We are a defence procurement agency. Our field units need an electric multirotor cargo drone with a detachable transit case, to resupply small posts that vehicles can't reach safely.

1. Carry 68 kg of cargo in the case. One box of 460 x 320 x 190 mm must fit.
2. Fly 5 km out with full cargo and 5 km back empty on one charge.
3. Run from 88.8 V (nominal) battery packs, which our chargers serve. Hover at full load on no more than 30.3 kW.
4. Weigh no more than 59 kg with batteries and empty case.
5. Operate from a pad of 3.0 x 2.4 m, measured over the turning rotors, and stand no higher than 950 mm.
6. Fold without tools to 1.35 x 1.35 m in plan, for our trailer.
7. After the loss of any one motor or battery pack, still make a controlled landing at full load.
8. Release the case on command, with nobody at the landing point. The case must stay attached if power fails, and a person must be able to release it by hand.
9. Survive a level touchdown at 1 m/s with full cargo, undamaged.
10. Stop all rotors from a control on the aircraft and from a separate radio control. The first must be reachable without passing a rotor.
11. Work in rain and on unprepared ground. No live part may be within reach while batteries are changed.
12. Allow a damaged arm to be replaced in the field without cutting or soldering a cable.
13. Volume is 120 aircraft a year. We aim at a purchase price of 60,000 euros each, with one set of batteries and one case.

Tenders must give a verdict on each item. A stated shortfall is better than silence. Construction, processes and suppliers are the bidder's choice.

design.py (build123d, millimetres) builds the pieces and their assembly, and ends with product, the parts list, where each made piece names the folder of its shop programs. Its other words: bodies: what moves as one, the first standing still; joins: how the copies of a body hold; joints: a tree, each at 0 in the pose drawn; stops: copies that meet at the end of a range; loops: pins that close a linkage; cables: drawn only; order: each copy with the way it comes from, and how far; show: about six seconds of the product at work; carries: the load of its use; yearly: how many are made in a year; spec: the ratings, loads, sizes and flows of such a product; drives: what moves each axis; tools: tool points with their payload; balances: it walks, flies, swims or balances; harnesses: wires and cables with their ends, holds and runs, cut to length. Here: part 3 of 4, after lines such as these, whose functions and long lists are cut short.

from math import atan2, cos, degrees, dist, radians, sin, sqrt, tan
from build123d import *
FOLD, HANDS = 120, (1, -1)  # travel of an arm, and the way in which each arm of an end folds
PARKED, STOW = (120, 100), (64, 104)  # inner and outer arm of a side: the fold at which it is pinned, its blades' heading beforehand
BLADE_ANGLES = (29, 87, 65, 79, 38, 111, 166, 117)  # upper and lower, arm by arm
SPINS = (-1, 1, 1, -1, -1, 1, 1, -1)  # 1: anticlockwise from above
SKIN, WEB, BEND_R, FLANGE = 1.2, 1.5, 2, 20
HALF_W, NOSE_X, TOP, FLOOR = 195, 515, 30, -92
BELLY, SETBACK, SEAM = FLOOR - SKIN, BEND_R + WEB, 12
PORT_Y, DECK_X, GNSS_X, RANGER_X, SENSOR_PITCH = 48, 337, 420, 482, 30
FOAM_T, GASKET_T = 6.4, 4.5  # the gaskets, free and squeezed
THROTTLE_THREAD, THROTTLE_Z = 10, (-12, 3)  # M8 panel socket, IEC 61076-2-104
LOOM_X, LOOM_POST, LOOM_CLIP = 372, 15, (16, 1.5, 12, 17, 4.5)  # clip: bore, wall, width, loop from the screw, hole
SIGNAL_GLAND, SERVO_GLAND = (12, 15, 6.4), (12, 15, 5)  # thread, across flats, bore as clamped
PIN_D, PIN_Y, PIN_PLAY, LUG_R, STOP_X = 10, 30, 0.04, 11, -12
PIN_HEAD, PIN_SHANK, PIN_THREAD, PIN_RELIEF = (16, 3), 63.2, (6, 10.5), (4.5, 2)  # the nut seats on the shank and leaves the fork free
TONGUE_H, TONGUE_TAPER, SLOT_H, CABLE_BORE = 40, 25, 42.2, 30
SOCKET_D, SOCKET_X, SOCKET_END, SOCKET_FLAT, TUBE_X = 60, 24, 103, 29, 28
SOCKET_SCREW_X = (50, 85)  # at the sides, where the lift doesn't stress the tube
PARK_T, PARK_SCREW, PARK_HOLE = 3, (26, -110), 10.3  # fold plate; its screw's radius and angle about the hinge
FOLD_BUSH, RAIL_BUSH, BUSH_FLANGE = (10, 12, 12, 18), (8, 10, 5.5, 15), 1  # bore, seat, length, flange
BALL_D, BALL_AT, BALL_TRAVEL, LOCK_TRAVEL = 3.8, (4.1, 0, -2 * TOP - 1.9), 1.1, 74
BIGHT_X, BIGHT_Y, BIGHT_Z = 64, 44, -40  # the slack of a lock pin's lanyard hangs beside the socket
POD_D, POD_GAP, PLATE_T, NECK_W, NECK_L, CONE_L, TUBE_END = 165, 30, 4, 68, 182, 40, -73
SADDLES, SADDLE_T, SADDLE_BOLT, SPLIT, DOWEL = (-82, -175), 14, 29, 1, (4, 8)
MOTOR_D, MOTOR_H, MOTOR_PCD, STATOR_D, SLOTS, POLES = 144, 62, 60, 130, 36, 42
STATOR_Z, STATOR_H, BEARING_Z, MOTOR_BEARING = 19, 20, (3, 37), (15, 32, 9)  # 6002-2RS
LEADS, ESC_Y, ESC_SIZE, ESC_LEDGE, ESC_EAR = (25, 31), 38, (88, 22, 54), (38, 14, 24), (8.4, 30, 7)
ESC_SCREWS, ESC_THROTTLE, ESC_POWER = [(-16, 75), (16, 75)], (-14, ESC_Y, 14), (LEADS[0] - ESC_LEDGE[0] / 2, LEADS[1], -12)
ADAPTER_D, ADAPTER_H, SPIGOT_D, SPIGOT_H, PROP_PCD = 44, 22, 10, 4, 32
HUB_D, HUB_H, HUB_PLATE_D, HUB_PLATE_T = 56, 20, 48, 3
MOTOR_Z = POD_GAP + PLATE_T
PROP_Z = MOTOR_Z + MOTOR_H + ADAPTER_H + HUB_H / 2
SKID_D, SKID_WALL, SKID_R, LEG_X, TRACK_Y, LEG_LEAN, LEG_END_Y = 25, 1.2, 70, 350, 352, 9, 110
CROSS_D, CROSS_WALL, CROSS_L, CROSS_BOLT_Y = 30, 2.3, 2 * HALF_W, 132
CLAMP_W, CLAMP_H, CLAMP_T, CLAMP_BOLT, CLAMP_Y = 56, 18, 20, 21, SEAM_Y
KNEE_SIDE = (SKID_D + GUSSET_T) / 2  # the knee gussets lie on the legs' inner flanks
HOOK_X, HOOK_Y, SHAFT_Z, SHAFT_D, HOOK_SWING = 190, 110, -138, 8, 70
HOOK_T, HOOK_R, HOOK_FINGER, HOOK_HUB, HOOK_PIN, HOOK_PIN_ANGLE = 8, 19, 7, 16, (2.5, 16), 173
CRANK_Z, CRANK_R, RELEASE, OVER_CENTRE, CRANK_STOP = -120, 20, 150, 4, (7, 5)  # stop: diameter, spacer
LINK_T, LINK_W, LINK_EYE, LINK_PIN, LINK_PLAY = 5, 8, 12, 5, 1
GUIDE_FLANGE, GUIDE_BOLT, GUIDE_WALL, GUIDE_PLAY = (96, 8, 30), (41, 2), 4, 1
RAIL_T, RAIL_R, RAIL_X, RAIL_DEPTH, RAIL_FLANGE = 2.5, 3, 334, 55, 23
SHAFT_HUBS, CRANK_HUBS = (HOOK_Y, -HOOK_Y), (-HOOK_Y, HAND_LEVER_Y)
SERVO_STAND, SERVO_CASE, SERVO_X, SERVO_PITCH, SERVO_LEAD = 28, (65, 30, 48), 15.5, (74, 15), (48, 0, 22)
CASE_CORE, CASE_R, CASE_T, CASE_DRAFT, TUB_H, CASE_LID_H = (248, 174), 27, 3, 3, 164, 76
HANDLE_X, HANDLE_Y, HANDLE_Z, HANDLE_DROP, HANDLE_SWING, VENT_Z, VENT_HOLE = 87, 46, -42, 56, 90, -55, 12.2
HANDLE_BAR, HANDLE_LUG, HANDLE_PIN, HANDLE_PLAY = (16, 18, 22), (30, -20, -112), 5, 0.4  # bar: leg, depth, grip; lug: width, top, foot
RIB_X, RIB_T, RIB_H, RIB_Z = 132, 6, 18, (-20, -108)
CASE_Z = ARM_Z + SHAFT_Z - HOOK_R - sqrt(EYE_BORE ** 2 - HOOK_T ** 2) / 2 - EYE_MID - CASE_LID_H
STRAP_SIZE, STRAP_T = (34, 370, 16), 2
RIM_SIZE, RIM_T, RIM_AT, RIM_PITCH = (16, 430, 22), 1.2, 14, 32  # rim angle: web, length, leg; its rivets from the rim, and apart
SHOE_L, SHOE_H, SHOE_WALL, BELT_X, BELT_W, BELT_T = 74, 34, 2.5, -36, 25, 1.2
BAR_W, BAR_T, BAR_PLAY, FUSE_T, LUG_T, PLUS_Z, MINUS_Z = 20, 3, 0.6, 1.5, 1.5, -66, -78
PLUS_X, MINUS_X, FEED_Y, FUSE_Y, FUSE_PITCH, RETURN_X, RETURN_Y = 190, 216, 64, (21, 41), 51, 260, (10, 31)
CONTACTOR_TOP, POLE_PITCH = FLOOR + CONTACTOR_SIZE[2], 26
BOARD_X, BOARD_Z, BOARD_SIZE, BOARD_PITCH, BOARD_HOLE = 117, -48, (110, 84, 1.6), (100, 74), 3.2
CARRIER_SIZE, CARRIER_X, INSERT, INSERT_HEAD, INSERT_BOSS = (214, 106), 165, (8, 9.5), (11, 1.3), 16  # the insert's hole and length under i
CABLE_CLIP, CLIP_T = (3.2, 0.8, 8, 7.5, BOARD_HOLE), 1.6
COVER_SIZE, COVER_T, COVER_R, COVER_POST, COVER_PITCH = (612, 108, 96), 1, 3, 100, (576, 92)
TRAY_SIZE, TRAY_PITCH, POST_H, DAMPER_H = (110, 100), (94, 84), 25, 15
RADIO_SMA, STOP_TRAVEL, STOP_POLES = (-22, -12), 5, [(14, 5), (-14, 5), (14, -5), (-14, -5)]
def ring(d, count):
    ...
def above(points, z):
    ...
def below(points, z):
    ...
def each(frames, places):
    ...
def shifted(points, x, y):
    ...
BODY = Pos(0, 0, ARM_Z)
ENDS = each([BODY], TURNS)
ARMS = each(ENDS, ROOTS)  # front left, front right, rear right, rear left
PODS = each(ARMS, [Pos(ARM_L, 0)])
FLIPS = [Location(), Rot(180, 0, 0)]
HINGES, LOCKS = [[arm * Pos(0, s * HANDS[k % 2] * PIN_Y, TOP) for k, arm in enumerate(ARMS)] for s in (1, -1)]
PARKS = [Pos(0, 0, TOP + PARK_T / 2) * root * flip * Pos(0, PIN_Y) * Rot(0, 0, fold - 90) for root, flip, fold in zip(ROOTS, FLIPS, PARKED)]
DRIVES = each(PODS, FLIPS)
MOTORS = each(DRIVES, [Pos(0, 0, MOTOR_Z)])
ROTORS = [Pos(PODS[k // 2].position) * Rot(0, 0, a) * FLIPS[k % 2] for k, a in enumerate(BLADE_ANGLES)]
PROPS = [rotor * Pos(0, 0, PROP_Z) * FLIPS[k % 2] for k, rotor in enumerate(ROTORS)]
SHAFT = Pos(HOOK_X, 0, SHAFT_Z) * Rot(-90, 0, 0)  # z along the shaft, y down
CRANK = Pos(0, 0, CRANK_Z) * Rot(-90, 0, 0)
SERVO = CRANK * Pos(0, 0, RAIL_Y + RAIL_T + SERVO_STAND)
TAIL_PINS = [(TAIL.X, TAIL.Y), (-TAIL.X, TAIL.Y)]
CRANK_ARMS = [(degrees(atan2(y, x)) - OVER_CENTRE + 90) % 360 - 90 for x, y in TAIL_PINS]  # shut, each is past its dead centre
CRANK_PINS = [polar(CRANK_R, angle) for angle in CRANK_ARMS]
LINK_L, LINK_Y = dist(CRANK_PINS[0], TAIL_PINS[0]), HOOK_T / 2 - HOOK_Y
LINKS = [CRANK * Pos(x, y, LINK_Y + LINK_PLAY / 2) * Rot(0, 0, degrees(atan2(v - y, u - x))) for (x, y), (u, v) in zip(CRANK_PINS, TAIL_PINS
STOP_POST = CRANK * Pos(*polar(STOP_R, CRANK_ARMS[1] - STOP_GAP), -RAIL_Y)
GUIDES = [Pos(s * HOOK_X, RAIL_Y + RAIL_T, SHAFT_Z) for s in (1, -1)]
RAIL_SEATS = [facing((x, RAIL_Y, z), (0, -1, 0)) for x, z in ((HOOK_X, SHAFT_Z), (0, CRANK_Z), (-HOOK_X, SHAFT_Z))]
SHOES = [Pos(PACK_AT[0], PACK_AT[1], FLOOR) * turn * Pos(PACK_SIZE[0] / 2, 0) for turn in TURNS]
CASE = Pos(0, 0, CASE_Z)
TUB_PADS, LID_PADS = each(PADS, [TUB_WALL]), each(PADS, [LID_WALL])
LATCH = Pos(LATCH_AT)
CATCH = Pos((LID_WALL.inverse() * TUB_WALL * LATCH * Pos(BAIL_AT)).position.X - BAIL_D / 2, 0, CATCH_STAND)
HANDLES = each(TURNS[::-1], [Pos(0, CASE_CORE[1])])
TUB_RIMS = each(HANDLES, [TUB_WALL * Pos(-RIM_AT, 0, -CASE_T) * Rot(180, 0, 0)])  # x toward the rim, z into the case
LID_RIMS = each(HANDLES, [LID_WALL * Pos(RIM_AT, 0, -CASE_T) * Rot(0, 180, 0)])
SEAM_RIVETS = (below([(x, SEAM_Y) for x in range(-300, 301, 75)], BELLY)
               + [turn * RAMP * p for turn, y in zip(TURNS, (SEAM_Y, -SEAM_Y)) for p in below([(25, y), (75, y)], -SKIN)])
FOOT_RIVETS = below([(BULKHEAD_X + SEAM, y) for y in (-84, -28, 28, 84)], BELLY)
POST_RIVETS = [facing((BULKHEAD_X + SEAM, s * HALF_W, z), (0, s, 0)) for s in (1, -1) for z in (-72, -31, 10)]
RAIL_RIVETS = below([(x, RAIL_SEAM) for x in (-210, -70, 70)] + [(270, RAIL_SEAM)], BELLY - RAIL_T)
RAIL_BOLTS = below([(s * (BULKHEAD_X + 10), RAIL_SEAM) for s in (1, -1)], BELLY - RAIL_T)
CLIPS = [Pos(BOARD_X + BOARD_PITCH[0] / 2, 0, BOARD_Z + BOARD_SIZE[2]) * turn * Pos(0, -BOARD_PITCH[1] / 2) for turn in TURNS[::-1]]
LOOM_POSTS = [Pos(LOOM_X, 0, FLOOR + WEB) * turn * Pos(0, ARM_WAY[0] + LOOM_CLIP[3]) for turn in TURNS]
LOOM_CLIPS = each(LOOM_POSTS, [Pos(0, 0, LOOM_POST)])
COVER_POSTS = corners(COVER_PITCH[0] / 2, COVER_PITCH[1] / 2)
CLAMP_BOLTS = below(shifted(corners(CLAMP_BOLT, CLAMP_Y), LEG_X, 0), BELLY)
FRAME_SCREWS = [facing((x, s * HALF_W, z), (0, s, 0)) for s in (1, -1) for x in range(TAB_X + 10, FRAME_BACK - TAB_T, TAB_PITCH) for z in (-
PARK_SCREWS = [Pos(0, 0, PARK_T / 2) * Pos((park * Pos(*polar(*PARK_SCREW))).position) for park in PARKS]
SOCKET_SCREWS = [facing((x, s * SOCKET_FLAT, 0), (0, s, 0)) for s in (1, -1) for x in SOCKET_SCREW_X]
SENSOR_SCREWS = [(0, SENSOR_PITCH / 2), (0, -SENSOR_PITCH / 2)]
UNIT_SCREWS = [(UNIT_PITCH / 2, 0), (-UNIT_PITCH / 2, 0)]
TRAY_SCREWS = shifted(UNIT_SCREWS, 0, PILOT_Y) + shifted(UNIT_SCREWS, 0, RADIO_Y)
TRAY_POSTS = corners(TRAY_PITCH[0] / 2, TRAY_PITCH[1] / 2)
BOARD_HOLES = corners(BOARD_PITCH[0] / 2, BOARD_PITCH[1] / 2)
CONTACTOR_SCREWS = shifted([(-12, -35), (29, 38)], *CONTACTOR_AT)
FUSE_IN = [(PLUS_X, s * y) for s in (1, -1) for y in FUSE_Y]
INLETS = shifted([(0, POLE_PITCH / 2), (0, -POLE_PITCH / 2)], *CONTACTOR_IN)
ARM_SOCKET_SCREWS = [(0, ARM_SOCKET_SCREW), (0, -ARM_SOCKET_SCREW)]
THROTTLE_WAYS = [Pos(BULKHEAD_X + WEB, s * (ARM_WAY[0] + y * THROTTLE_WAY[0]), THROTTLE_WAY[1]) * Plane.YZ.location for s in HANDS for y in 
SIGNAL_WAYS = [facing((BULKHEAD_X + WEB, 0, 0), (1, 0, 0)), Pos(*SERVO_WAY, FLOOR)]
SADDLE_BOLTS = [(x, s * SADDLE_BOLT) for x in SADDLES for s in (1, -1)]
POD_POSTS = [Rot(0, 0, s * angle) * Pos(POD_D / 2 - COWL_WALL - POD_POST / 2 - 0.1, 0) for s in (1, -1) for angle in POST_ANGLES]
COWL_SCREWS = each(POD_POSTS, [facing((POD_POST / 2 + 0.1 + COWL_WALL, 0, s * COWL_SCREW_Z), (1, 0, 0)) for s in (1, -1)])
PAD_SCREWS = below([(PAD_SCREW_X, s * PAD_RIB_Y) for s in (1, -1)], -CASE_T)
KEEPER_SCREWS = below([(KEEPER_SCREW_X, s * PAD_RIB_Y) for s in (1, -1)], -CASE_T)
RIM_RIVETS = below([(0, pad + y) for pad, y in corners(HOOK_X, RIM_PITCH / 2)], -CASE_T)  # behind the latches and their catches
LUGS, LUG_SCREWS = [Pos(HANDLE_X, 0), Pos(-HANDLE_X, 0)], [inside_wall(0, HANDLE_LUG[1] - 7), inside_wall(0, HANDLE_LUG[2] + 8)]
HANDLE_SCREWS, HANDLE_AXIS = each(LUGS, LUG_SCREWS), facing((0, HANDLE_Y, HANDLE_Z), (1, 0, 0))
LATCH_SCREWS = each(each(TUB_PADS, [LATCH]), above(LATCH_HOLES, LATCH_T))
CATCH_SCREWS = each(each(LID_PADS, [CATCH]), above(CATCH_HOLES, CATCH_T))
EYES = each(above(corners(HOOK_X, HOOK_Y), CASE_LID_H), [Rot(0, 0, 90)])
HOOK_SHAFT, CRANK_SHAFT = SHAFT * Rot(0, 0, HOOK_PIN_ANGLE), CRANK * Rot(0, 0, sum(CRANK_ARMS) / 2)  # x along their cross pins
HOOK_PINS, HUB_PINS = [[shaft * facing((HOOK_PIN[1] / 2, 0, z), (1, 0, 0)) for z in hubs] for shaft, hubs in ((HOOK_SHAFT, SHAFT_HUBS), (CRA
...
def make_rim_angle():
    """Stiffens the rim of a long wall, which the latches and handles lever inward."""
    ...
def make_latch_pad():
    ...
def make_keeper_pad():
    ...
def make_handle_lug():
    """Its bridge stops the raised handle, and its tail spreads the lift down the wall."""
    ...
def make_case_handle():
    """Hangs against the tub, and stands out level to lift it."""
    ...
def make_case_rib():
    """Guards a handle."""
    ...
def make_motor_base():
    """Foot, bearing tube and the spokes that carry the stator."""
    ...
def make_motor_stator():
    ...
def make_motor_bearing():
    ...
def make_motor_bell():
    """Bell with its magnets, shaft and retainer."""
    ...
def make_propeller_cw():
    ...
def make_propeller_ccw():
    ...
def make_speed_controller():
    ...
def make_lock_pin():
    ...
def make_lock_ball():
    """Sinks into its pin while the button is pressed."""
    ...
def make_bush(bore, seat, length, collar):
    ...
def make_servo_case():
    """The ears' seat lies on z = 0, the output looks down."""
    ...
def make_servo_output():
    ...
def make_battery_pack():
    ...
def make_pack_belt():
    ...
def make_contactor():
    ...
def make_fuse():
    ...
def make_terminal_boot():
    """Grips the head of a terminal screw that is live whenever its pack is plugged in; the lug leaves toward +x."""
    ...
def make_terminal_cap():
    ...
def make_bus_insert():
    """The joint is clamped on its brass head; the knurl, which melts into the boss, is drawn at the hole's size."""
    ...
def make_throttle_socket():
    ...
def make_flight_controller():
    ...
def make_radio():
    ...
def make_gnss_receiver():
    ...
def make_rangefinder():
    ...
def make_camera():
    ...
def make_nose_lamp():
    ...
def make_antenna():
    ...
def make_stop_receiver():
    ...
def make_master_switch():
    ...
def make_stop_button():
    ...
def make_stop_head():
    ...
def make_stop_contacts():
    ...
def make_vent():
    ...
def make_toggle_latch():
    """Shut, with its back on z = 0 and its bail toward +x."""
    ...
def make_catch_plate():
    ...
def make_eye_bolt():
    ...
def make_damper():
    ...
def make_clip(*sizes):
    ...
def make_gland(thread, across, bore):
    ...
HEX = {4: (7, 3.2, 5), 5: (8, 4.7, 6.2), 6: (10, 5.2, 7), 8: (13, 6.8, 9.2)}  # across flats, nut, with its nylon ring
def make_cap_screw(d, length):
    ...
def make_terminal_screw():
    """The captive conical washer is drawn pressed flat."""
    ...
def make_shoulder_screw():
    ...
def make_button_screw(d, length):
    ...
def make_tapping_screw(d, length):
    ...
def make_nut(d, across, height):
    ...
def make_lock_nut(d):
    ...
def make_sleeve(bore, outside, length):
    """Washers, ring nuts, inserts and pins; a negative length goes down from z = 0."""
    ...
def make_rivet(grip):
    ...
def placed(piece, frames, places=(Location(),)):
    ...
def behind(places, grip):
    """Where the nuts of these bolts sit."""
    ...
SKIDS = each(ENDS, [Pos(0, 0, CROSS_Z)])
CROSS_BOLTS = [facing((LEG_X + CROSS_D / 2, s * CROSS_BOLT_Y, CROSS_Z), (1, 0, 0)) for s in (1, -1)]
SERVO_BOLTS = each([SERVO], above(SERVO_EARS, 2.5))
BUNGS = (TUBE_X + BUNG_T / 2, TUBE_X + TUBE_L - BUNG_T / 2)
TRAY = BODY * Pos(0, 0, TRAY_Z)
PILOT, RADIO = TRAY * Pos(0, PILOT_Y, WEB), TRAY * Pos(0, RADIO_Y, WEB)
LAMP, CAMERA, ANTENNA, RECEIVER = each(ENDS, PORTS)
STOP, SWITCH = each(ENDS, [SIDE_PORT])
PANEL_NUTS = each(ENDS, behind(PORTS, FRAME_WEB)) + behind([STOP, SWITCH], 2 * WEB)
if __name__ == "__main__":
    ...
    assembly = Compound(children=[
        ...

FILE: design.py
        *placed(make_throttle_socket(), ENDS, THROTTLE_WAYS),  # Throttle socket
        *placed(make_nut(THROTTLE_THREAD, 12, 2.5), ENDS, behind(THROTTLE_WAYS, WEB)),  # Throttle nut
        *placed(make_nut(4, 7, LOOM_POST), ENDS, LOOM_POSTS),  # Loom standoff
        *placed(make_clip(*LOOM_CLIP), ENDS, LOOM_CLIPS),  # Loom clip
        *placed(make_button_screw(4, 8), each(ENDS, behind(LOOM_POSTS, SKIN + WEB)) + each(each(ENDS, LOOM_CLIPS), [Pos(0, 0, CLIP_T)])),  # Loom screw
        *placed(make_gland(*SIGNAL_GLAND), ENDS, SIGNAL_WAYS[:1]),  # Signal gland
        BODY * SIGNAL_WAYS[1] * make_gland(*SERVO_GLAND),  # Servo gland-1
        *placed(make_nut(12, 17, 4), each(ENDS, behind(SIGNAL_WAYS[:1], WEB)) + each([BODY], behind(SIGNAL_WAYS[1:], SKIN))),  # Signal gland nut

        *placed(make_knuckle(), [arm * FLIPS[k % 2] for k, arm in enumerate(ARMS)]),  # Knuckle
        *placed(make_bush(*FOLD_BUSH), each(ARMS, FLIPS), above([(0, PIN_Y), (0, -PIN_Y)], TONGUE_H / 2)),  # Fold bush
        *placed(make_fold_plate(), ENDS, PARKS),  # Fold plate
        *placed(make_button_screw(5, 10), ENDS, PARK_SCREWS),  # Fold screw
        *placed(make_hinge_pin(), HINGES, [Pos(0, 0, PARK_T)]),  # Hinge pin
        *placed(make_sleeve(6.4, 12, 1.6), behind(HINGES, PIN_SHANK - PARK_T)),  # Hinge washer
        *placed(make_lock_nut(6), behind(HINGES, PIN_SHANK - PARK_T + 1.6)),  # Hinge nut
        *placed(make_lock_pin(), LOCKS),  # Lock pin
        *placed(make_lock_ball(), LOCKS),  # Lock ball
        *placed(make_arm_tube(), ARMS),  # Arm tube
        *placed(make_button_screw(4, 6), ARMS, SOCKET_SCREWS),  # Socket screw
        *placed(make_cable_bung(), ARMS, [Pos(x, 0) * Rot(0, 90, 0) for x in BUNGS]),  # Cable bung
        *placed(make_neck_cone(), PODS, [Pos(-NECK_L, 0) * Rot(0, -90, 0)]),  # Neck cone
        *placed(make_arm_saddle(), DRIVES, [Pos(x, 0) for x in SADDLES]),  # Arm saddle
        *placed(make_sleeve(0, *DOWEL), DRIVES, [Pos(SADDLES[1], 0, POD_GAP - DOWEL[1])]),  # Saddle dowel
        *placed(make_motor_plate(), DRIVES, [Pos(0, 0, POD_GAP)]),  # Motor plate
        *placed(make_cap_screw(5, 75), PODS, above(SADDLE_BOLTS, MOTOR_Z)),  # Saddle bolt
        *placed(make_lock_nut(5), PODS, below(SADDLE_BOLTS, -MOTOR_Z)),  # Saddle nut
        *placed(make_pod_cowl(), DRIVES),  # Pod cowl
        *placed(make_button_screw(3, 6), PODS, COWL_SCREWS),  # Cowl screw
        *placed(make_pod_post(), PODS, POD_POSTS),  # Pod post
        *placed(make_button_screw(3, 10), MOTORS, POD_POSTS),  # Post screw
        *placed(make_speed_controller(), DRIVES),  # Speed controller
        *placed(make_button_screw(4, 10), DRIVES, above(ESC_SCREWS, MOTOR_Z)),  # Controller screw
        *placed(make_motor_base(), MOTORS),  # Motor base
        *placed(make_motor_stator(), MOTORS),  # Motor stator
        *placed(make_motor_bearing(), MOTORS, [Pos(0, 0, z) for z in BEARING_Z]),  # Motor bearing
        *placed(make_motor_bell(), ROTORS, [Pos(0, 0, MOTOR_Z)]),  # Motor bell
        *placed(make_cap_screw(5, 12), DRIVES, below(ring(MOTOR_PCD, 4), POD_GAP)),  # Motor screw
        *placed(make_prop_adapter(), ROTORS, [Pos(0, 0, MOTOR_Z + MOTOR_H)]),  # Prop adapter
        *placed(make_propeller_cw(), [at for at, spin in zip(PROPS, SPINS) if spin < 0]),  # Propeller CW
        *placed(make_propeller_ccw(), [at for at, spin in zip(PROPS, SPINS) if spin > 0]),  # Propeller CCW
        *placed(make_hub_plate(), ROTORS, [Pos(0, 0, PROP_Z + HUB_H / 2)]),  # Hub plate
        *placed(make_cap_screw(5, 55), ROTORS, above(ring(PROP_PCD, 4), PROP_Z + HUB_H / 2 + HUB_PLATE_T)),  # Hub screw

        *placed(make_skid(), SKIDS),  # Skid
        *placed(make_knee_gusset(), SKIDS, [in_bend(0, 1, 2) * Pos(0, 0, KNEE_SIDE), in_bend(5, 4, 3) * Pos(0, 0, -KNEE_SIDE)]),  # Knee gusset
        *placed(make_foot_gusset(), SKIDS, [in_bend(1, 2, 3), in_bend(4, 3, 2)]),  # Foot gusset
        *placed(make_cross_tube(), SKIDS, [Pos(LEG_X, 0)]),  # Cross tube
        *placed(make_skid_saddle(), SKIDS, each([Pos(LEG_X, s * CLAMP_Y) * Rot(0, 0, 90) for s in (1, -1)], FLIPS)),  # Skid saddle
        *placed(make_cap_screw(6, 50), ENDS, each(CLAMP_BOLTS, [Pos(0, 0, 2 * CLAMP_H)])),  # Clamp bolt
        *placed(make_lock_nut(6), ENDS, behind(CLAMP_BOLTS, SKIN + WEB)),  # Clamp nut
        *placed(make_cap_screw(5, 40), ENDS, CROSS_BOLTS),  # Cross bolt
        *placed(make_lock_nut(5), ENDS, behind(CROSS_BOLTS, CROSS_D)),  # Cross nut

        *placed(make_cargo_rail(), ENDS),  # Cargo rail
        *placed(make_rivet(RAIL_T + SKIN), ENDS, RAIL_RIVETS),  # Rail rivet
        *placed(make_cap_screw(6, 16), ENDS, RAIL_BOLTS),  # Rail bolt
        *placed(make_lock_nut(6), ENDS, behind(RAIL_BOLTS, RAIL_T + SKIN + WEB)),  # Rail nut
        *placed(make_bush(*RAIL_BUSH), ENDS, RAIL_SEATS),  # Rail bush
        *placed(make_release_shaft(), ENDS, [HOOK_SHAFT]),  # Release shaft
        *placed(make_cargo_hook(), ENDS, [SHAFT * Pos(0, 0, z) for z in SHAFT_HUBS]),  # Cargo hook
        *placed(make_sleeve(1.5, HOOK_PIN[0], -HOOK_PIN[1]), each(ENDS, HOOK_PINS) + each([BODY], HUB_PINS)),  # Hook pin
        BODY * CRANK_SHAFT * make_crank_shaft(),  # Crank shaft-1
        BODY * CRANK * Pos(0, 0, CRANK_HUBS[0]) * make_release_crank(),  # Release crank-1
        BODY * CRANK * Pos(0, 0, CRANK_HUBS[1]) * make_hand_lever(),  # Hand lever-1
        *placed(make_release_link(), [BODY], LINKS),  # Release link
        *placed(make_shoulder_screw(), [BODY * CRANK], above(TAIL_PINS + CRANK_PINS, LINK_Y)),  # Link screw
        BODY * STOP_POST * make_sleeve(4.2, *CRANK_STOP),  # Crank stop spacer-1
        BODY * STOP_POST * Pos(0, 0, CRANK_STOP[1]) * make_cap_screw(4, 16),  # Crank stop screw-1
        *placed(make_lock_nut(4), [BODY], behind([STOP_POST], RAIL_T)),  # Crank stop nut
        *placed(make_eye_guide(), ENDS, GUIDES),  # Eye guide
        *placed(make_cap_screw(4, 20), each(ENDS, GUIDES), GUIDE_BOLTS),  # Guide bolt
        *placed(make_lock_nut(4), each(ENDS, GUIDES), behind(GUIDE_BOLTS, GUIDE_FLANGE[1] + RAIL_T)),  # Guide nut
        BODY * SERVO * make_servo_bracket(),  # Servo bracket-1
        BODY * SERVO * make_servo_case(),  # Servo case-1
        BODY * SERVO * Rot(0, 0, sum(CRANK_ARMS) / 2) * make_servo_output(),  # Servo output-1
        *placed(make_cap_screw(4, 40), [BODY], SERVO_BOLTS),  # Servo bolt
        *placed(make_lock_nut(4), [BODY], behind(SERVO_BOLTS, 2.5 + SERVO_STAND + RAIL_T)),  # Servo nut

        *placed(make_battery_pack(), ENDS),  # Battery pack
        *placed(make_pack_shoe(), ENDS, SHOES),  # Pack shoe
        *placed(make_pack_belt(), each(ENDS, SHOES), [Pos(BELT_X, 0)]),  # Pack strap
        *placed(make_tapping_screw(4.2, 9.5), [BODY], FLOOR_SCREWS),  # Floor screw
        *placed(make_bus_carrier(), ENDS),  # Bus carrier
        *placed(make_bus_insert(), ENDS, BUS_INSERTS),  # Bus insert
        BODY * make_plus_busbar(),  # Plus busbar-1
        BODY * make_minus_busbar(),  # Minus busbar-1
        BODY * make_bus_spacer(),  # Bus spacer-1
        *placed(make_contactor(), ENDS),  # Contactor
        *placed(make_button_screw(4, 8), ENDS, below(CONTACTOR_SCREWS, BELLY)),  # Contactor screw
        *placed(make_fuse(), ENDS, above(FUSE_IN, PLUS_Z + BAR_T)),  # Motor fuse

        *placed(make_terminal_screw(), ENDS, TERMINALS),  # Terminal screw
        *placed(make_terminal_boot(), ENDS, TERMINALS[-2:]),  # Terminal boot
        *placed(make_terminal_cap(), ENDS, TERMINALS[FEED:FUSED]),  # Terminal cap
        *placed(make_power_board(), ENDS, [Pos(BOARD_X, 0, BOARD_Z)]),  # Power board
        *placed(make_tapping_screw(2.9, 9.5), ENDS, above(shifted(BOARD_HOLES[2:], BOARD_X, 0), BOARD_Z + BOARD_SIZE[2])),  # Board screw
        *placed(make_clip(*CABLE_CLIP), ENDS, CLIPS),  # Cable clip
        *placed(make_tapping_screw(2.9, 9.5), each(ENDS, CLIPS), [Pos(0, 0, CLIP_T)]),  # Clip screw
        *placed(make_nut(4, 7, COVER_POST), [BODY], above(COVER_POSTS, FLOOR)),  # Cover standoff
        BODY * make_keel_cover(),  # Keel cover-1
        *placed(make_button_screw(4, 8), [BODY], below(COVER_POSTS, BELLY) + above(COVER_POSTS, FLOOR + COVER_POST + COVER_T)),  # Cover screw
        *placed(make_nut(4, 7, POST_H), [BODY], above(TRAY_POSTS, FLOOR)),  # Tray standoff
        *placed(make_button_screw(4, 8), [BODY], below(TRAY_POSTS, BELLY)),  # Standoff screw
        *placed(make_damper(), [BODY], above(TRAY_POSTS, FLOOR + POST_H)),  # Tray damper
        TRAY * make_avionics_tray(),  # Avionics tray-1
        *placed(make_button_screw(4, 6), [TRAY], above(TRAY_POSTS, WEB)),  # Tray screw
        PILOT * make_flight_controller(),  # Flight controller-1
        RADIO * make_radio(),  # Radio-1
        *placed(make_button_screw(3, 6), [TRAY], below(TRAY_SCREWS, 0)),  # Avionics screw
        *placed(make_gnss_receiver(), ENDS, [Pos(GNSS_X, 0, TOP + SKIN)]),  # GNSS receiver
        *placed(make_button_screw(3, 6), ENDS, below(shifted(SENSOR_SCREWS, GNSS_X, 0), TOP)),  # GNSS screw
        BODY * Pos(RANGER_X, 0, -TOP) * make_rangefinder(),  # Rangefinder-1
        *placed(make_button_screw(3, 6), [BODY], below(shifted(SENSOR_SCREWS, RANGER_X, 0), -TOP - SKIN)),  # Rangefinder screw
        LAMP * make_nose_lamp(),  # Nose lamp-1
        CAMERA * make_camera(),  # Camera-1
        ANTENNA * make_antenna(),  # Antenna-1
        STOP * make_stop_button(),  # Stop button-1
        STOP * make_stop_head(),  # Stop head-1
        STOP * make_stop_contacts(),  # Stop contacts-1
        RECEIVER * make_stop_receiver(),  # Stop receiver-1
        SWITCH * make_master_switch(),  # Master switch-1
        *placed(make_sleeve(22, 29, 6), PANEL_NUTS),  # Panel nut

        CASE * make_case_tub(),  # Case tub-1
        CASE * Pos(0, 0, CASE_T - TUB_H) * make_floor_board(),  # Floor board-1
        CASE * make_case_lid(),  # Case lid-1
        CASE * Pos(0, 0, GASKET_T - FOAM_T) * make_case_gasket(),  # Case gasket-1
        *placed(make_lid_strap(), [CASE], below([(HOOK_X, 0), (-HOOK_X, 0)], CASE_LID_H - CASE_T)),  # Lid strap
        *placed(make_rim_angle(), [CASE], TUB_RIMS + LID_RIMS),  # Rim angle
        *placed(make_rivet(CASE_T + RIM_T), [CASE], each(TUB_RIMS + LID_RIMS, RIM_RIVETS)),  # Rim rivet
        *placed(make_eye_bolt(), [CASE], EYES),  # Eye bolt
        *placed(make_nut(8, *HEX[8][:2]), [CASE], behind(EYES, CASE_T + STRAP_T)),  # Eye nut
        *placed(make_latch_pad(), [CASE], TUB_PADS),  # Latch pad
        *placed(make_keeper_pad(), [CASE], LID_PADS),  # Keeper pad
        *placed(make_tapping_screw(4.2, 16), [CASE], each(TUB_PADS, PAD_SCREWS)),  # Pad screw
        *placed(make_tapping_screw(4.2, 16), [CASE], each(LID_PADS, KEEPER_SCREWS)),  # Keeper screw
        *placed(make_toggle_latch(), [CASE], each(TUB_PADS, [LATCH])),  # Toggle latch
        *placed(make_catch_plate(), [CASE], each(LID_PADS, [CATCH])),  # Catch plate
        *placed(make_tapping_screw(4.2, 13), [CASE], LATCH_SCREWS),  # Latch screw
        *placed(make_tapping_screw(4.2, 13), [CASE], CATCH_SCREWS),  # Catch screw
        *placed(make_case_handle(), [CASE], HANDLES),  # Case handle
        *placed(make_handle_lug(), [CASE], each(HANDLES, LUGS)),  # Handle lug
        *placed(make_sleeve(3, HANDLE_PIN, HANDLE_LUG[0]), each([CASE], each(HANDLES, LUGS)), [HANDLE_AXIS * Pos(0, 0, -HANDLE_LUG[0] / 2)]),  # Handle pin
        *placed(make_tapping_screw(4.2, 13), [CASE], each(HANDLES, HANDLE_SCREWS)),  # Handle screw
        *placed(make_case_rib(), [CASE], each(HANDLES, [Pos(RIB_X, 0), Pos(-RIB_X, 0)])),  # Case rib
        CASE * VENT * make_vent(),  # Case vent-1
        CASE * VENT * make_nut(12, 17, 4),  # Vent nut-1
    ])


# ================================================================ product
ARM_NAMES = ("front left", "front right", "rear right", "rear left")
LEVELS = ("upper", "lower")
ROTOR_NAMES = [f"{arm} {level} rotor" for arm in ARM_NAMES for level in LEVELS]
END_NAMES = ("front", "rear")
PROP_NAMES = [f"Propeller {'CCW' if spin > 0 else 'CW'}-{SPINS[:k + 1].count(spin)}" for k, spin in enumerate(SPINS)]
X, Y, Z = (1, 0, 0), (0, 1, 0), (0, 0, 1)
BACK, RIGHT, UNDER = (-1, 0, 0), (0, -1, 0), (0, 0, -1)


def at(frame, *point):
    return [round(v, 3) for v in (frame * Pos(*point)).position]


def way(frame, direction):
    return [round(v, 6) for v in (frame * Pos(*direction)).position - frame.position]


def one(name, k):
    return f"{name}-{k + 1}"


def some(name, count, k=0):
    """The k-th set of count copies."""
    return [one(name, k * count + i) for i in range(count)]


def made(name, material, finish):
    return {name: {"folder": name.lower().replace(" ", "_"), "material": material, "finish": finish}}


def unit(name, material, finish, grams, threads=(), **more):
    return {"bought": name, "material": material, "finish": finish, "grams": grams, **({"threads": list(threads)} if threads else {}), **more}


def threads(places, d, depth, male=False, pitch=None):
    pitch = pitch or {3: 0.5, 4: 0.7, 5: 0.8, 6: 1, 8: 1.25}[d]
    return [{"male": male, "d": d, "pitch": pitch, "from": at(p, 0, 0, 0), "to": at(p, 0, 0, -depth)} for p in places]


SHEET, BILLET, SECTION = "aluminium 5052-H32", "aluminium 7075-T6", "aluminium 6061-T6"
CRMO = "alloy steel 42CrMo4"
BLACK, GRAPHITE, GREY, PLASTIC = "#1b1c1f anodised", "#45474d anodised", "#8e9096 paint", "#26272b plastic"
MOTOR = "brushless outrunner motor 13020, 75 KV, 36N42P, 100 V, 3.5 kW, 7 kW peak, two 6002-2RS bearings"
SERVO_UNIT = "sealed geared servo 12 V 1.2 A, 5 N m, 10 N m peak, with position feedback and 8 mm D-bore output"
STOP_UNIT = "mushroom emergency stop switch M22, head 30, twist release, 2 NC, 24 V 1 A"
LOCK_UNIT = "quick-release pin 10 x 60 with push button and locking ball, T handle, 43 kN double shear"
FAST_LEAD = 4
STANDARD = {  # machine screws and nuts without a nylon ring or conical washer get medium threadlocker, which is listed as no join
    "ISO7380 M5x10": ["Frame screw", "Fold screw"], "ISO7380 M4x10": ["Controller screw"], "ISO7380 M4x6": ["Tray screw", "Socket screw"],
    "ISO7380 M4x8": ["Belly screw", "Deck screw", "Contactor screw", "Standoff screw", "Loom screw", "Cover screw"], "ISO7380 M3x10": ["Post screw"],
    "ISO7380 M3x6": ["Avionics screw", "GNSS screw", "Rangefinder screw", "Cowl screw", "Arm socket screw"],
    "ISO4762 M5x75": ["Saddle bolt"], "ISO4762 M5x12": ["Motor screw"], "ISO4762 M5x55": ["Hub screw"], "ISO4762 M5x40": ["Cross bolt"],
    "ISO4762 M6x50": ["Clamp bolt"], "ISO4762 M6x16": ["Rail bolt"], "ISO4762 M4x40": ["Servo bolt"],
    "ISO4762 M8x25": ["Tab bolt"], "ISO4762 M4x16": ["Crank stop screw"], "ISO4762 M4x20": ["Guide bolt"],
    "ISO10511 M4": ["Servo nut", "Crank stop nut", "Guide nut"], "ISO7040 M5": ["Saddle nut", "Cross nut"], "ISO7040 M6": ["Clamp nut", "Rail nut", "Hinge nut"],
    "ISO4032 M8": ["Eye nut"], "ISO7089 M6": ["Hinge washer"], "ISO2338 4x8": ["Saddle dowel"], "CLINCH M4": ["Beam clinch nut", "Bulkhead clinch nut"],
    "TAPPING 4.2x9.5": ["Floor screw"], "TAPPING 2.9x9.5": ["Board screw", "Clip screw"],
    "TAPPING 4.2x16": ["Pad screw", "Keeper screw"], "TAPPING 4.2x13": ["Latch screw", "Catch screw", "Handle screw"]}

PIECES = {
    **made("Belly skin", SHEET, BLACK), **made("Side beam", SHEET, GRAPHITE), **made("Truss panel", SHEET, "aluminium"),
    **made("Bulkhead", SHEET, BLACK), **made("End frame", BILLET, GRAPHITE), **made("Deck", SHEET, BLACK),
    **made("Battery lid", "ASA", PLASTIC), **made("Lid gasket", "foam", "black rubber"),
    **made("Knuckle", BILLET, GRAPHITE), **made("Hinge pin", CRMO, "nickel"), **made("Fold plate", BILLET, GRAPHITE),
    **made("Cable bung", "foam", "black rubber"), **made("Neck cone", "ASA", PLASTIC), **made("Arm saddle", SECTION, BLACK),
    **made("Motor plate", BILLET, BLACK), **made("Pod cowl", SHEET, GRAPHITE), **made("Pod post", SECTION, BLACK), **made("Prop adapter", SECTION, BLACK),
    **made("Hub plate", SHEET, BLACK), **made("Skid", CRMO, GREY), **made("Knee gusset", CRMO, GREY), **made("Foot gusset", CRMO, GREY),
    **made("Cross tube", BILLET, BLACK), **made("Skid saddle", SECTION, BLACK), **made("Cargo rail", SHEET, GRAPHITE),
    **made("Release shaft", "stainless steel 303", "stainless steel"), **made("Cargo hook", BILLET, GRAPHITE), **made("Servo bracket", "PA12", PLASTIC),
    **made("Pack shoe", "PA6-GF30", PLASTIC), **made("Bus carrier", "PBT-GF30 V0", "grey plastic"), **made("Bus spacer", "PA12", "grey plastic"),
    **made("Plus busbar", "copper", "red paint"), **made("Minus busbar", "copper", "black paint"), **made("Avionics tray", SHEET, BLACK),
    **made("Power board", "FR4", "green"), **made("Case tub", "ASA", "#2b2c38 plastic"), **made("Case lid", "ASA", "#2b2c38 plastic"),
    **made("Case gasket", "foam", "black rubber"), **made("Lid strap", SHEET, "aluminium"), **made("Latch pad", "ASA", "#3a3b40 plastic"),
    **made("Keeper pad", "ASA", "#3a3b40 plastic"), **made("Case handle", "PA12", "#3a3b40 plastic"), **made("Handle lug", "PA12", "#3a3b40 plastic"),
    **made("Case rib", "ASA", "#3a3b40 plastic"), **made("Floor board", "plywood", "birch"), **made("Frame tab", BILLET, GRAPHITE),
    **made("Crank shaft", CRMO, "nickel"), **made("Release crank", BILLET, GRAPHITE), **made("Hand lever", BILLET, GRAPHITE), **made("Release link", BILLET, GRAPHITE),
    **made("Eye guide", "PA12", PLASTIC), **made("Keel cover", "PC V0", "clear"), **made("Rim angle", SHEET, "aluminium"),
    "Arm tube": unit("roll-wrapped carbon tube 50 x 46, 469 long", "carbon fibre", "#45474d plastic", 215),
    **{name: {"bought": size} for size, names in STANDARD.items() for name in names},
    **{f"{name} rivet": {"bought": f"RIVET 4x{grip:g}", "material": SHEET, "finish": GRAPHITE}
       for name, grip in (("Belly", SKIN + WEB), ("Bulkhead", 2 * WEB), ("Panel", 2 * WEB), ("Rail", RAIL_T + SKIN), ("Rim", CASE_T + RIM_T))},
    "Lid screw": unit("captive fast-lead thumb screw 4 x 8, one turn, with retainer and spring washer, head 16 x 9.5", "stainless steel 303", "stainless steel", 8.3,
                      threads([Pos()], 4, 8, True, FAST_LEAD)),
    **{f"{name} standoff": unit("self-clinching receptacle 7.1 x 6, head 9, for a fast-lead screw", "zinc steel", "zinc steel", 1.7,
                                threads([Pos(0, 0, WEB + GASKET_T)], 4, WEB + GASKET_T, False, FAST_LEAD)) for name in ("Beam", "Bulkhead")},
    "Link screw": unit("shoulder screw 5 x 6, M4, stainless", "stainless steel 303", "stainless steel", 3.3, threads([Pos()], 4, 8, True)),
    "Crank stop spacer": unit("spacer sleeve 4.2 x 7 x 5, stainless", "stainless steel 303", "stainless steel", 1),
    "Bus insert": unit("headed heat-set insert M6 x 9.5, knurl 8.7, head 11, for a hole of 8", "brass", "brass", 3.2, threads([Pos()], 6, INSERT[1] + INSERT_HEAD[1])),
    "Terminal screw": unit("socket cap screw M6 x 14 with captive conical washer, DIN 6900-5", "zinc steel", "zinc steel", 7, threads([Pos()], 6, 12.5, True)),
    "Terminal boot": unit("insulating boot for an M6 screw terminal", "rubber", "black rubber", 3),
    "Terminal cap": unit("insulating cap for an M6 screw terminal", "rubber", "black rubber", 1),
    "Arm socket": unit("sealed panel socket, four shrouded 7 mm bullet contacts with leads, 500 V 90 A", "pa6", "black plastic", 32, threads(above(ARM_SOCKET_SCREWS, 0), 3, 5)),
    "Throttle socket": unit("sealed M8 panel socket, 3 pins with solder cups, thread M10 x 0.75, 60 V 3 A", "brass, nickel plated", "nickel", 6,
                            threads([Pos()], THROTTLE_THREAD, -THROTTLE_Z[0], True, 0.75)),
    "Throttle nut": unit("panel nut M10 x 0.75", "brass, nickel plated", "nickel", 1, threads([Pos(0, 0, 2.5)], THROTTLE_THREAD, 2.5, False, 0.75)),
    "Loom clip": unit("nylon P-clip 16 mm", "pa6", "black plastic", 1.6),
    "Loom standoff": unit("hexagon standoff M4 x 15, female-female, 7 across flats, aluminium", "aluminium", "aluminium", 1.2, threads([Pos(0, 0, LOOM_POST)], 4, LOOM_POST)),
    "Cover standoff": unit("hexagon standoff M4 x 100, female-female, 7 across flats, nylon", "pa6", "black plastic", 4, threads([Pos(0, 0, COVER_POST)], 4, COVER_POST)),
    "Signal gland": unit("nylon cable gland M12 x 1.5 for 3 to 6.5 mm", "pa6", "black plastic", 4, threads([Pos()], 12, 8, True, 1.5)),
    "Cable clip": unit("nylon P-clip 3.2 mm", "pa6", "black plastic", 0.4),
    "Servo gland": unit("nylon cable gland M12 x 1.5 for 2 to 5 mm", "pa6", "black plastic", 4, threads([Pos()], 12, 8, True, 1.5)),
    "Signal gland nut": unit("gland lock nut M12 x 1.5", "pa6", "black plastic", 1, threads([Pos(0, 0, 4)], 12, 4, False, 1.5)),
    "Fold bush": unit("flanged steel-backed PTFE bush 10 x 12 x 12, flange 18, 15 kN", "steel, bronze and PTFE", "tin", 4.2),
    "Rail bush": unit("flanged plain bush 8 x 10 x 5.5, flange 15, plastic", "filled pa6 with solid lubricant", "dark grey plastic", 0.4),
    "Hook pin": unit("slotted spring pin ISO 8752 2.5 x 16, heavy duty, 4.38 kN", "spring steel", "oiled spring steel", 0.4, flexible=True),
    "Handle pin": unit("slotted spring pin ISO 8752 5 x 30, stainless", "stainless spring steel 301", "stainless steel", 2.9, flexible=True),
    "Lock pin": unit(LOCK_UNIT, "hardened stainless steel 17-4 PH", "stainless steel", 59), "Lock ball": unit(LOCK_UNIT, "stainless steel 420", "stainless steel", 0.2),
    "Motor base": unit(MOTOR, "aluminium", BLACK, 170, threads(below(ring(MOTOR_PCD, 4), 0), 5, 10)),
    "Motor stator": unit(MOTOR, "electrical steel and copper", "copper", 760),
    "Motor bearing": unit(MOTOR, "bearing steel 100Cr6", "steel", 30),
    "Motor bell": unit(MOTOR, "aluminium, steel and magnets", "#2e3035 paint", 510, threads(above(ring(PROP_PCD, 4), MOTOR_H), 5, 12)),
    "Speed controller": unit("potted brushless speed controller 24S 100 V, 80 A, 120 A peak, opto-isolated PWM input on a sealed M8 socket", "aluminium", "aluminium", 260,
                             threads(above(ESC_SCREWS, POD_GAP), 4, ESC_EAR[2])),
    "Propeller CW": unit("carbon propeller 34 x 11.5 inch, clockwise", "carbon fibre", "#15161a plastic", 200),
    "Propeller CCW": unit("carbon propeller 34 x 11.5 inch, anticlockwise", "carbon fibre", "#15161a plastic", 200),
    "Servo case": unit(SERVO_UNIT, "aluminium", GREY, 165), "Servo output": unit(SERVO_UNIT, "stainless steel 303", "stainless steel", 18),
    "Battery pack": unit("lithium battery pack 24S 88.8 V 25 Ah with BMS protection, thermistors, slow 400 A fuse, fused 2 A outlet, isolated CAN and on-off button",  # the fuse bears the whole aircraft's current for a landing
                         "lithium cells in a PC case", "#4a4f45 plastic", 11500),
    "Pack strap": unit("webbing strap 25 x 600 with cam buckle", "fabric", "black", 40, flexible=True),
    "Contactor": unit("solid-state contactor 120 V 200 A, 400 A for 60 s, with precharge, bus discharge and isolated current sensor", "potted aluminium case", BLACK, 240,
                      threads([Pos(PLUS_X, FEED_Y, PLUS_Z), Pos(MINUS_X, FEED_Y, MINUS_Z)], 6, 11) + threads(above(INLETS, CONTACTOR_TOP + 3), 6, 13)
                      + threads(below(CONTACTOR_SCREWS, FLOOR), 4, 9)),
    "Motor fuse": unit("bolt-down fuse 125 V DC 100 A, slow, M6", "copper", "yellow plastic", 13),
    "Tray standoff": unit("hexagon standoff M4 x 25, female-female, 7 across flats, aluminium", "aluminium", "aluminium", 2, threads([Pos(0, 0, POST_H)], 4, POST_H)),
    "Tray damper": unit("silicone gel mount 15 x 15 M4, 1.2 N/mm, for 50 g, stud 10 mm and tapped hole", "silicone and zinc steel", "black rubber", 7,
                        threads([Pos()], 4, 10, True) + threads([Pos(0, 0, DAMPER_H)], 4, 5)),
    "Flight controller": unit("flight controller 5 V 3 W, three IMUs, two barometers, two terminated CAN buses, ten PWM outputs", "aluminium", "orange paint", 80, threads(below(UNIT_SCREWS, 0), 3, 6)),
    "Radio": unit("data and video radio 2.4 GHz, 12 V 6 W", "aluminium", BLACK, 80, threads(below(UNIT_SCREWS, 0), 3, 6)),
    "GNSS receiver": unit("RTK GNSS receiver with antenna, moving-baseline heading, CAN with terminator, 5 V 0.6 W", "ASA", PLASTIC, 45, threads(below(SENSOR_SCREWS, 0), 3, 6)),
    "Rangefinder": unit("laser rangefinder sensor 50 m, CAN in and out, 5 V 0.6 W", "PC", PLASTIC, 15, threads(below(SENSOR_SCREWS, 0), 3, 6)),
    "Camera": unit("Ethernet camera in an M22 panel housing, 12 V 2 W", "aluminium", "black paint", 40, threads([Pos()], 22, 13, True, 1.5)),
    "Nose lamp": unit("infrared LED lamp in an M22 panel housing, 12 V 2 W", "aluminium", "black paint", 35, threads([Pos()], 22, 13, True, 1.5)),
    "Antenna": unit("elbow antenna 2.4 GHz, M22 panel mount, SMA", "TPU", PLASTIC, 35, threads([Pos()], 22, 13, True, 1.5)),
    "Stop button": unit(STOP_UNIT, "pa6", "black plastic", 14, threads([Pos()], 22, 13, True, 1.5)),
    "Stop head": unit(STOP_UNIT, "pa6", "red plastic", 9),
    "Stop contacts": unit(STOP_UNIT, "pa6", "grey plastic", 28),
    "Stop receiver": unit("radio stop receiver 868 MHz in an M22 panel housing, 2 NC relay contacts, CAN in and out, 5 V 0.5 W", "PC", PLASTIC, 35,
                          threads([Pos()], 22, 13, True, 1.5)),
    "Master switch": unit("sealed latching push switch M22, recessed button, 2 poles, 250 V 3 A", "stainless steel 304", "stainless steel", 28, threads([Pos()], 22, 13, True, 1.5)),
    "Panel nut": unit("panel ring nut M22 x 1.5", "aluminium", "aluminium", 4.5, threads([Pos(0, 0, 6)], 22, 6, False, 1.5)),
    "Eye bolt": unit("eye bolt DIN580 M8, 140 kg, stainless A2", "stainless steel 304", "stainless steel", 47, threads([Pos()], 8, 13, True)),
    "Toggle latch": unit("over-centre case latch 90 x 30 with wire bail, spring safety catch and screw access holes, 1000 N", "zinc steel", "zinc steel", 50),
    "Catch plate": unit("hooked keeper 30 wide, 2.5 thick, for an over-centre case latch", "zinc steel", "zinc steel", 13),
    **dict.fromkeys(("Case vent", "Nose vent"), unit("pressure equalising vent M12 x 1.5", "pa6", "light grey plastic", 4, threads([Pos(0, 0, 6)], 12, 6 + CASE_T, True, 1.5))),
    **dict.fromkeys(("Vent nut", "Nose vent nut"), unit("gland lock nut M12 x 1.5", "pa6", "grey plastic", 1, threads([Pos(0, 0, 4)], 12, 4, False, 1.5)))}

BODIES, JOINTS, STOPS, LOOPS, DRIVEN, LANYARDS = {"fuselage": ["Belly skin-1"]}, [], [], [], [], []


def stowed(k, heading):
    """What is done before an arm folds: its lock pin is drawn, and its propellers are turned along it."""
    unlocked = {f"{ARM_NAMES[k]} ball": BALL_TRAVEL, f"{ARM_NAMES[k]} lock": LOCK_TRAVEL}
    return {**unlocked, **{ROTOR_NAMES[n]: (heading - BLADE_ANGLES[n]) % 180 for n in (2 * k, 2 * k + 1)}}


for k, (name, arm) in enumerate(zip(ARM_NAMES, ARMS)):
    counts = {"Knuckle": 1, "Fold bush": 4, "Arm tube": 1, "Socket screw": 4, "Cable bung": 2, "Neck cone": 1, "Arm saddle": 4, "Saddle dowel": 2,
              "Motor plate": 2, "Saddle bolt": 4, "Saddle nut": 4, "Pod cowl": 2, "Cowl screw": 8, "Pod post": 4, "Post screw": 8,
              "Speed controller": 2, "Controller screw": 4, "Motor base": 2, "Motor stator": 2, "Motor bearing": 4, "Motor screw": 8}
    BODIES[f"{name} arm"] = [copy for piece, count in counts.items() for copy in some(piece, count, k)]
    BODIES[f"{name} lock pin"], BODIES[f"{name} lock ball"] = [one("Lock pin", k)], [one("Lock ball", k)]
    hand, lock = HANDS[k % 2], LOCKS[k]
    JOINTS += [
        {"name": f"{name} fold", "type": "hinge", "on": "fuselage", "moves": f"{name} arm", "at": at(HINGES[k], 0, 0, -TOP), "axis": (0, 0, hand),
         "range": [0, FOLD], "after": stowed(k, hand * STOW[0]), "holds_by": [one("Lock pin", k), one("End frame", k // 2)]},
        # the drawn pin goes round with its arm, and back into it through the fold plate
        {"name": f"{name} lock", "type": "slide", "on": f"{name} arm", "moves": f"{name} lock pin", "at": at(lock, 0, 0, -TOP), "axis": Z,
         "range": [0, LOCK_TRAVEL], "after": {f"{name} ball": BALL_TRAVEL}, "comes_out": True, "holds_by": "hand"},
        {"name": f"{name} ball", "type": "slide", "on": f"{name} lock pin", "moves": f"{name} lock ball", "at": at(lock, *BALL_AT),
         "axis": way(arm, BACK), "range": [0, BALL_TRAVEL]}]
    STOPS += [{"joint": f"{name} fold", "at": end, "between": [one("Knuckle", k), one("End frame", k // 2)]} for end in (0, FOLD)]
    LANYARDS.append({"d": 1.5, "finish": "stainless steel", "through": [
        [f"{name} lock pin", at(lock, 20, 0, 10), way(arm, X)], [f"{name} arm", at(arm, BIGHT_X, -hand * BIGHT_Y, BIGHT_Z), way(arm, X)],
        [f"{name} arm", at(arm, SOCKET_SCREW_X[1], -hand * (SOCKET_FLAT + 1), -3.5), Z]]})
for n, name in enumerate(ROTOR_NAMES):
    BODIES[name] = [one("Motor bell", n), one("Prop adapter", n), PROP_NAMES[n], one("Hub plate", n), *some("Hub screw", 4, n)]
    JOINTS.append({"name": name, "type": "hinge", "on": f"{ARM_NAMES[n // 2]} arm", "moves": name, "at": at(MOTORS[n], 0, 0, 25), "axis": Z})
    DRIVEN.append({"joint": name, "by": [one("Motor stator", n), one("Motor bell", n)], "rated": 8, "peak": 14, "speed": 31200})
BODIES["crank"] = ["Crank shaft-1", "Servo output-1", "Release crank-1", "Hand lever-1", *some("Hook pin", 2, 2), *some("Link screw", 2, 1)]
JOINTS.append({"name": "release", "type": "hinge", "on": "fuselage", "moves": "crank", "at": at(BODY, 0, 0, CRANK_Z), "axis": Y, "range": [0, RELEASE]})
STOPS += [{"joint": "release", "at": end, "between": ["Release crank-1", "Crank stop screw-1"]} for end in (0, RELEASE)]
DRIVEN.append({"joint": "release", "by": ["Servo case-1", "Servo output-1"], "rated": 5, "peak": 10, "speed": 150})
for k, (name, end) in enumerate(zip(END_NAMES, ENDS)):
    BODIES[f"{name} hooks"] = [one("Release shaft", k), one("Link screw", k), *some("Cargo hook", 2, k), *some("Hook pin", 2, k)]
    BODIES[f"{name} link"] = [one("Release link", k)]
    JOINTS += [{"name": f"{name} release", "type": "hinge", "on": "fuselage", "moves": f"{name} hooks", "at": at(end, HOOK_X, 0, SHAFT_Z), "axis": way(end, RIGHT)},
               {"name": f"{name} link", "type": "hinge", "on": "crank", "moves": f"{name} link", "at": at(BODY * LINKS[k], 0, 0, LINK_T / 2), "axis": Y}]
    LOOPS.append({"between": [f"{name} link", f"{name} hooks"], "at": at(BODY * LINKS[k], LINK_L, 0, LINK_T / 2), "axis": Y})
BODIES["stop head"] = ["Stop head-1"]
JOINTS.append({"name": "stop", "type": "slide", "on": "fuselage", "moves": "stop head", "at": at(STOP, 0, 0, 10), "axis": RIGHT, "range": [0, STOP_TRAVEL]})
OPEN, DROP = {"release": RELEASE}, int(CASE_Z - TUB_H)
BODIES["case"] = [copy for piece, count in {
    "Case tub": 1, "Case lid": 1, "Case gasket": 1, "Lid strap": 2, "Eye bolt": 4, "Eye nut": 4, "Latch pad": 4, "Keeper pad": 4, "Pad screw": 8,
    "Keeper screw": 8, "Toggle latch": 4, "Catch plate": 4, "Latch screw": 8, "Catch screw": 8, "Handle lug": 4, "Handle pin": 4, "Handle screw": 8,
    "Case rib": 4, "Floor board": 1, "Case vent": 1, "Vent nut": 1, "Rim angle": 4, "Rim rivet": 16}.items() for copy in some(piece, count)]
# the case's eyes fall off the open hooks and out of their guides
JOINTS.append({"name": "drop", "type": "slide", "on": "fuselage", "moves": "case", "at": at(CASE, 0, 0, CASE_LID_H), "axis": UNDER,
               "range": [0, DROP], "after": OPEN, "comes_out": True, "holds_by": "load"})
for k, name in enumerate(("right handle", "left handle")):
    BODIES[name] = [one("Case handle", k)]
    JOINTS.append({"name": name, "type": "hinge", "on": "case", "moves": name, "at": at(CASE * HANDLES[k], 0, HANDLE_Y, HANDLE_Z),
                   "axis": way(HANDLES[k], X), "range": [0, HANDLE_SWING], "holds_by": "hand"})
    STOPS += [{"joint": name, "at": end, "between": [one("Case handle", k), one("Handle lug", 2 * k)]} for end in (0, HANDLE_SWING)]


def joined(piece, count, to, how, hosts=None):
    """Copies of a piece shared evenly among the copies of another."""
    return [[one(piece, k), one(to, k * (hosts or count) // count), how] for k in range(count)]


JOINS = [  # the split saddles' grip on their tubes and the latches' pull on the lid are left to their screws and bails
    *joined("Beam clinch nut", 4, "Side beam", "press", 2), *joined("Bulkhead clinch nut", 6, "Bulkhead", "press", 2),
    *joined("Beam standoff", 6, "Side beam", "press", 2), *joined("Bulkhead standoff", 4, "Bulkhead", "press", 2),
    *joined("Lid gasket", 1, "Battery lid", "glue"), *joined("Case gasket", 1, "Case lid", "glue"),
    *joined("Fold bush", 16, "Knuckle", "press", 4), *joined("Arm tube", 4, "Knuckle", "glue"), *joined("Neck cone", 4, "Arm tube", "glue"),
    *joined("Cable bung", 8, "Arm tube", "glue", 4),
    *joined("Pack strap", 4, "Battery pack", "tie", 2),  # drawn tight by a cam buckle
    *[[one("Saddle dowel", n), one("Arm saddle", 2 * n + 1), "press"] for n in range(8)],
    *joined("Knee gusset", 4, "Skid", "weld", 2), *joined("Foot gusset", 4, "Skid", "weld", 2),  # TIG fillets
    *joined("Rail bush", 6, "Cargo rail", "press", 2),
    *joined("Hook pin", 4, "Cargo hook", "press"), *joined("Hook pin", 4, "Release shaft", "press", 2),
    *[[pin, hub, "press"] for pin, crank in zip(some("Hook pin", 2, 2), ("Release crank-1", "Hand lever-1")) for hub in (crank, "Crank shaft-1")],
    *joined("Bus insert", 2 * len(BUS_INSERTS), "Bus carrier", "press", 2),  # knurled and set hot
    *[[one(cover, n), one("Terminal screw", len(TERMINALS) * (n // 2) + first + n % 2), "press"]
      for cover, first in (("Terminal boot", INLET), ("Terminal cap", FEED)) for n in range(4)],  # stretched on
    *joined("Handle pin", 4, "Handle lug", "press"), *joined("Floor board", 1, "Case tub", "glue"), *joined("Case rib", 4, "Case tub", "glue", 1),
    # what is screwed through the case's wall is bedded in polyurethane sealant, which closes the holes
    *joined("Latch pad", 4, "Case tub", "glue", 1), *joined("Handle lug", 4, "Case tub", "glue", 1),
    *joined("Keeper pad", 4, "Case lid", "glue", 1), *joined("Eye bolt", 4, "Case lid", "glue", 1)]


# ---------------------------------------------------------------- order of assembly
def put(copies, side=None, travel=60):
    return {"put": [copies] if isinstance(copies, str) else copies, **({"from": side, "travel": travel} if side else {})}


def fasten(name, places, first=0, travel=20):
    """Copies that each come along their own z, one step for each direction."""
    ways = {}
    for k, place in enumerate(places):
        ways.setdefault(tuple(way(place, Z)), []).append(one(name, first + k))
    return [put(copies, side, travel) for side, copies in ways.items()]


def group(name, steps, side=None, travel=60):
    return [{"group": name, "steps": steps}, put(f"@{name}", side, travel)]


def drive_steps(n):
    out, inward = way(DRIVES[n], Z), way(DRIVES[n], UNDER)
    motor = [one("Motor base", n), one("Motor stator", n), *some("Motor bearing", 2, n), one("Motor bell", n)]
    return group(f"drive {n + 1}", [
        put(one("Motor plate", n)), put(one("Speed controller", n), inward), put(some("Controller screw", 2, n), out, 20),
        put(motor, out), put(some("Motor screw", 4, n), inward, 20)], out, 100)


def arm_steps(k):
    out, inward = way(ARMS[k], X), way(ARMS[k], BACK)
    steps = [put(one("Arm tube", k)), put(one("Cable bung", 2 * k), inward, 20), put(one("Cable bung", 2 * k + 1), out, 20),
             *group(f"knuckle {k + 1}", [put(one("Knuckle", k)), put(some("Fold bush", 2, 2 * k), Z, 30),
                                         put(some("Fold bush", 2, 2 * k + 1), UNDER, 30)], inward, 100),
             *fasten("Socket screw", each([ARMS[k]], SOCKET_SCREWS), 4 * k), put(one("Neck cone", k), out, 170)]
    for n, side in ((2 * k, Z), (2 * k + 1, UNDER)):
        steps += [put(some("Arm saddle", 2, n), side), put(one("Saddle dowel", n), side, 20), *drive_steps(n)]
    steps += [put(some("Saddle bolt", 4, k), Z, 100), put(some("Saddle nut", 4, k), UNDER, 70),
              *[put(one("Pod post", 4 * k + i), way(PODS[k] * post, X), 20) for i, post in enumerate(POD_POSTS)],
              put(some("Post screw", 4, 2 * k), Z, 80), put(some("Post screw", 4, 2 * k + 1), UNDER, 80)]
    return [*group(f"{ARM_NAMES[k]} arm", steps, out), put(one("Hinge pin", k), Z, 90), put(one("Hinge washer", k), UNDER, 30),
            put(one("Hinge nut", k), UNDER, 30), put([one("Lock pin", k), one("Lock ball", k)], Z, 90)]


def skid_steps(k):
    steps = [put(one("Skid", k)), put(some("Knee gusset", 2, k), way(ENDS[k], (0, -1, -1)), 60)]
    for i, bend in enumerate((in_bend(1, 2, 3), in_bend(4, 3, 2))):
        steps.append(put(one("Foot gusset", 2 * k + i), way(SKIDS[k] * bend, (-1, -1, 0)), 60))
    return group(f"skid {k + 1}", steps, way(ENDS[k], Y), 120)


def rim_steps(rims, first):
    return [*fasten("Rim angle", rims, first), *fasten("Rim rivet", each(rims, RIM_RIVETS), first * len(RIM_RIVETS))]


def case_steps():
    handles = [step for k, side in enumerate(HANDLES) for step in group(f"handle {k + 1}", [
        put(one("Case handle", k)), put(some("Handle lug", 2, k), way(side, RIGHT), 40),
        put(one("Handle pin", 2 * k), way(side, X), 40), put(one("Handle pin", 2 * k + 1), way(side, BACK), 40)], way(side, Y))]
    lid = [put("Case lid-1"), put("Case gasket-1", UNDER), *rim_steps(LID_RIMS, 2), *fasten("Keeper pad", LID_PADS, travel=50),
           *fasten("Keeper screw", each(LID_PADS, KEEPER_SCREWS), travel=45), *fasten("Catch plate", LID_PADS), *fasten("Catch screw", CATCH_SCREWS)]
    tub = [put("Case tub-1"), put("Floor board-1", Z, 170), put("Case vent-1", way(VENT, UNDER), 30), put("Vent nut-1", way(VENT, Z), 30),
           *rim_steps(TUB_RIMS, 0), *fasten("Latch pad", TUB_PADS, travel=50), *fasten("Pad screw", each(TUB_PADS, PAD_SCREWS), travel=45), *handles,
           *fasten("Handle screw", each(HANDLES, HANDLE_SCREWS), travel=45), put(some("Case rib", 2), RIGHT), put(some("Case rib", 2, 1), Y)]
    straps = {"put": some("Lid strap", 2), "path": [[0, 0, -4], [0, 7, 0], [0, 0, -30], [0, -20, 0], [0, 0, -80]],  # tilted in past the rim angles
              "turn": {"at": at(CASE, 0, STRAP_SIZE[1] / 2, CASE_LID_H - 8), "axis": X, "angle": 6}}
    return [*group("case lid", lid, UNDER), straps, put(some("Eye nut", 4), UNDER, 110), *group("case tub", tub, UNDER),
            *[{"put": [one("Toggle latch", k)], "path": [way(pad, (5, 0, 0)), way(pad, (0, 0, 30))]} for k, pad in enumerate(TUB_PADS)],
            *fasten("Latch screw", LATCH_SCREWS)]


def terminal_screws(first, last):
    return [copy for k in range(2) for copy in some("Terminal screw", len(TERMINALS), k)[first:last]]


def into_bay(copies, end, inward=0):
    """Down into an end bay, and back under the bulkhead's cap or out under a side beam's flange."""
    return {"put": copies, "path": [[0, 0, 15], way(end, (0, inward, 20)), way(end, (40, 0, 0)), [0, 0, 110]]}


def both_ends(steps):
    return [step for k, end in enumerate(ENDS) for step in steps(k, end)]


ORDER = [
    put("Belly skin-1"),
    *both_ends(lambda k, end: group(f"bulkhead {k + 1}", [
        put(one("Bulkhead", k)), put(some("Bulkhead clinch nut", 3, k) + some("Bulkhead standoff", 2, k), UNDER, 10),
        put([*some("Throttle socket", 4, k), one("Signal gland", k)], way(end, X), 80), put([*some("Throttle nut", 4, k), one("Signal gland nut", k)], way(end, BACK), 20),
        put(some("Arm socket", 2, k), way(end, BACK), 20), put(some("Arm socket screw", 4, k), way(end, X), 80)], Z, 140)),
    *both_ends(lambda k, end: group(f"side {k + 1}", [
        put(one("Side beam", k)), put(some("Beam clinch nut", 2, k) + some("Beam standoff", 3, k), UNDER, 10), put(one("Truss panel", k), way(end, Y)),
        put(some("Panel rivet", 8, k), way(end, Y), 20)], way(end, Y))),
    *fasten("Bulkhead rivet", each(ENDS, POST_RIVETS)), *fasten("Belly rivet", each(ENDS, SEAM_RIVETS + FOOT_RIVETS)),
    *both_ends(lambda k, end: group(f"frame {k + 1}", [
        put(one("End frame", k)), put(some("Frame tab", 2, k), way(end, BACK)), put(some("Tab bolt", 4, k), way(end, BACK), 120),
        put(some("Fold plate", 2, k), Z, 20), put(some("Fold screw", 2, k), Z, 20),
        *([] if k else [put("Nose vent-1", X), put("Nose vent nut-1", BACK, 120)])], way(end, X), 120)),
    *fasten("Frame screw", each(ENDS, FRAME_SCREWS)), put(some("Belly screw", 12), UNDER, 20),
    put(some("Contactor", 2), Z, 140), put(some("Contactor screw", 4), UNDER), put(some("Pack shoe", 4), Z, 140),
    *both_ends(lambda k, end: group(f"carrier {k + 1}", [put(one("Bus carrier", k)), put(some("Bus insert", len(BUS_INSERTS), k), Z, 40)], Z, 140)),
    put("Minus busbar-1", Z, 140), put("Plus busbar-1", Z, 140), {"put": ["Bus spacer-1"], "path": [[0, 25, 0], [0, 0, 140]]},

    put(some("Floor screw", len(FLOOR_SCREWS)), UNDER, 20),
    # cargo rack
    *group("rack", [
        put("Cargo rail-2"), put(some("Rail bush", 3, 1), Y, 20),
        put("Crank stop spacer-1", Y, 20), put("Crank stop screw-1", Y, 30), put("Crank stop nut-1", RIGHT, 20),
        *both_ends(lambda k, end: group(f"hooks {k + 1}", [
            put(one("Release shaft", k)), put(one("Cargo hook", 2 * k), way(end, Y), 40), put(one("Cargo hook", 2 * k + 1), way(end, RIGHT), 40),
            put(some("Hook pin", 2, k), way(end * HOOK_PINS[0], Z), 30),
            {**put(some("Eye bolt", 2, k), way(end, BACK), 40), "turn": {"at": at(end * SHAFT, 0, 0, 0), "axis": way(end, Y), "angle": HOOK_SWING}}], Y, 40)),
        *group("crank", [put("Crank shaft-1"), put("Release crank-1", RIGHT, 125), put("Hook pin-5", way(HUB_PINS[0], Z), 30)], Y, 125),
        put(some("Release link", 2), Y, 20), put(some("Link screw", 4), Y, 20),
        *group("left rail", [put("Cargo rail-1"), put(some("Rail bush", 3), RIGHT, 20)], Y, 40),
        put("Hand lever-1", RIGHT, 20), put("Hook pin-6", way(HUB_PINS[1], Z), 30)], UNDER),
    put(some("Rail rivet", 8), UNDER), put(some("Rail bolt", 4), UNDER),
    into_bay(["Rail nut-1", "Rail nut-4"], ENDS[0]), into_bay(["Rail nut-2", "Rail nut-3"], ENDS[1]),
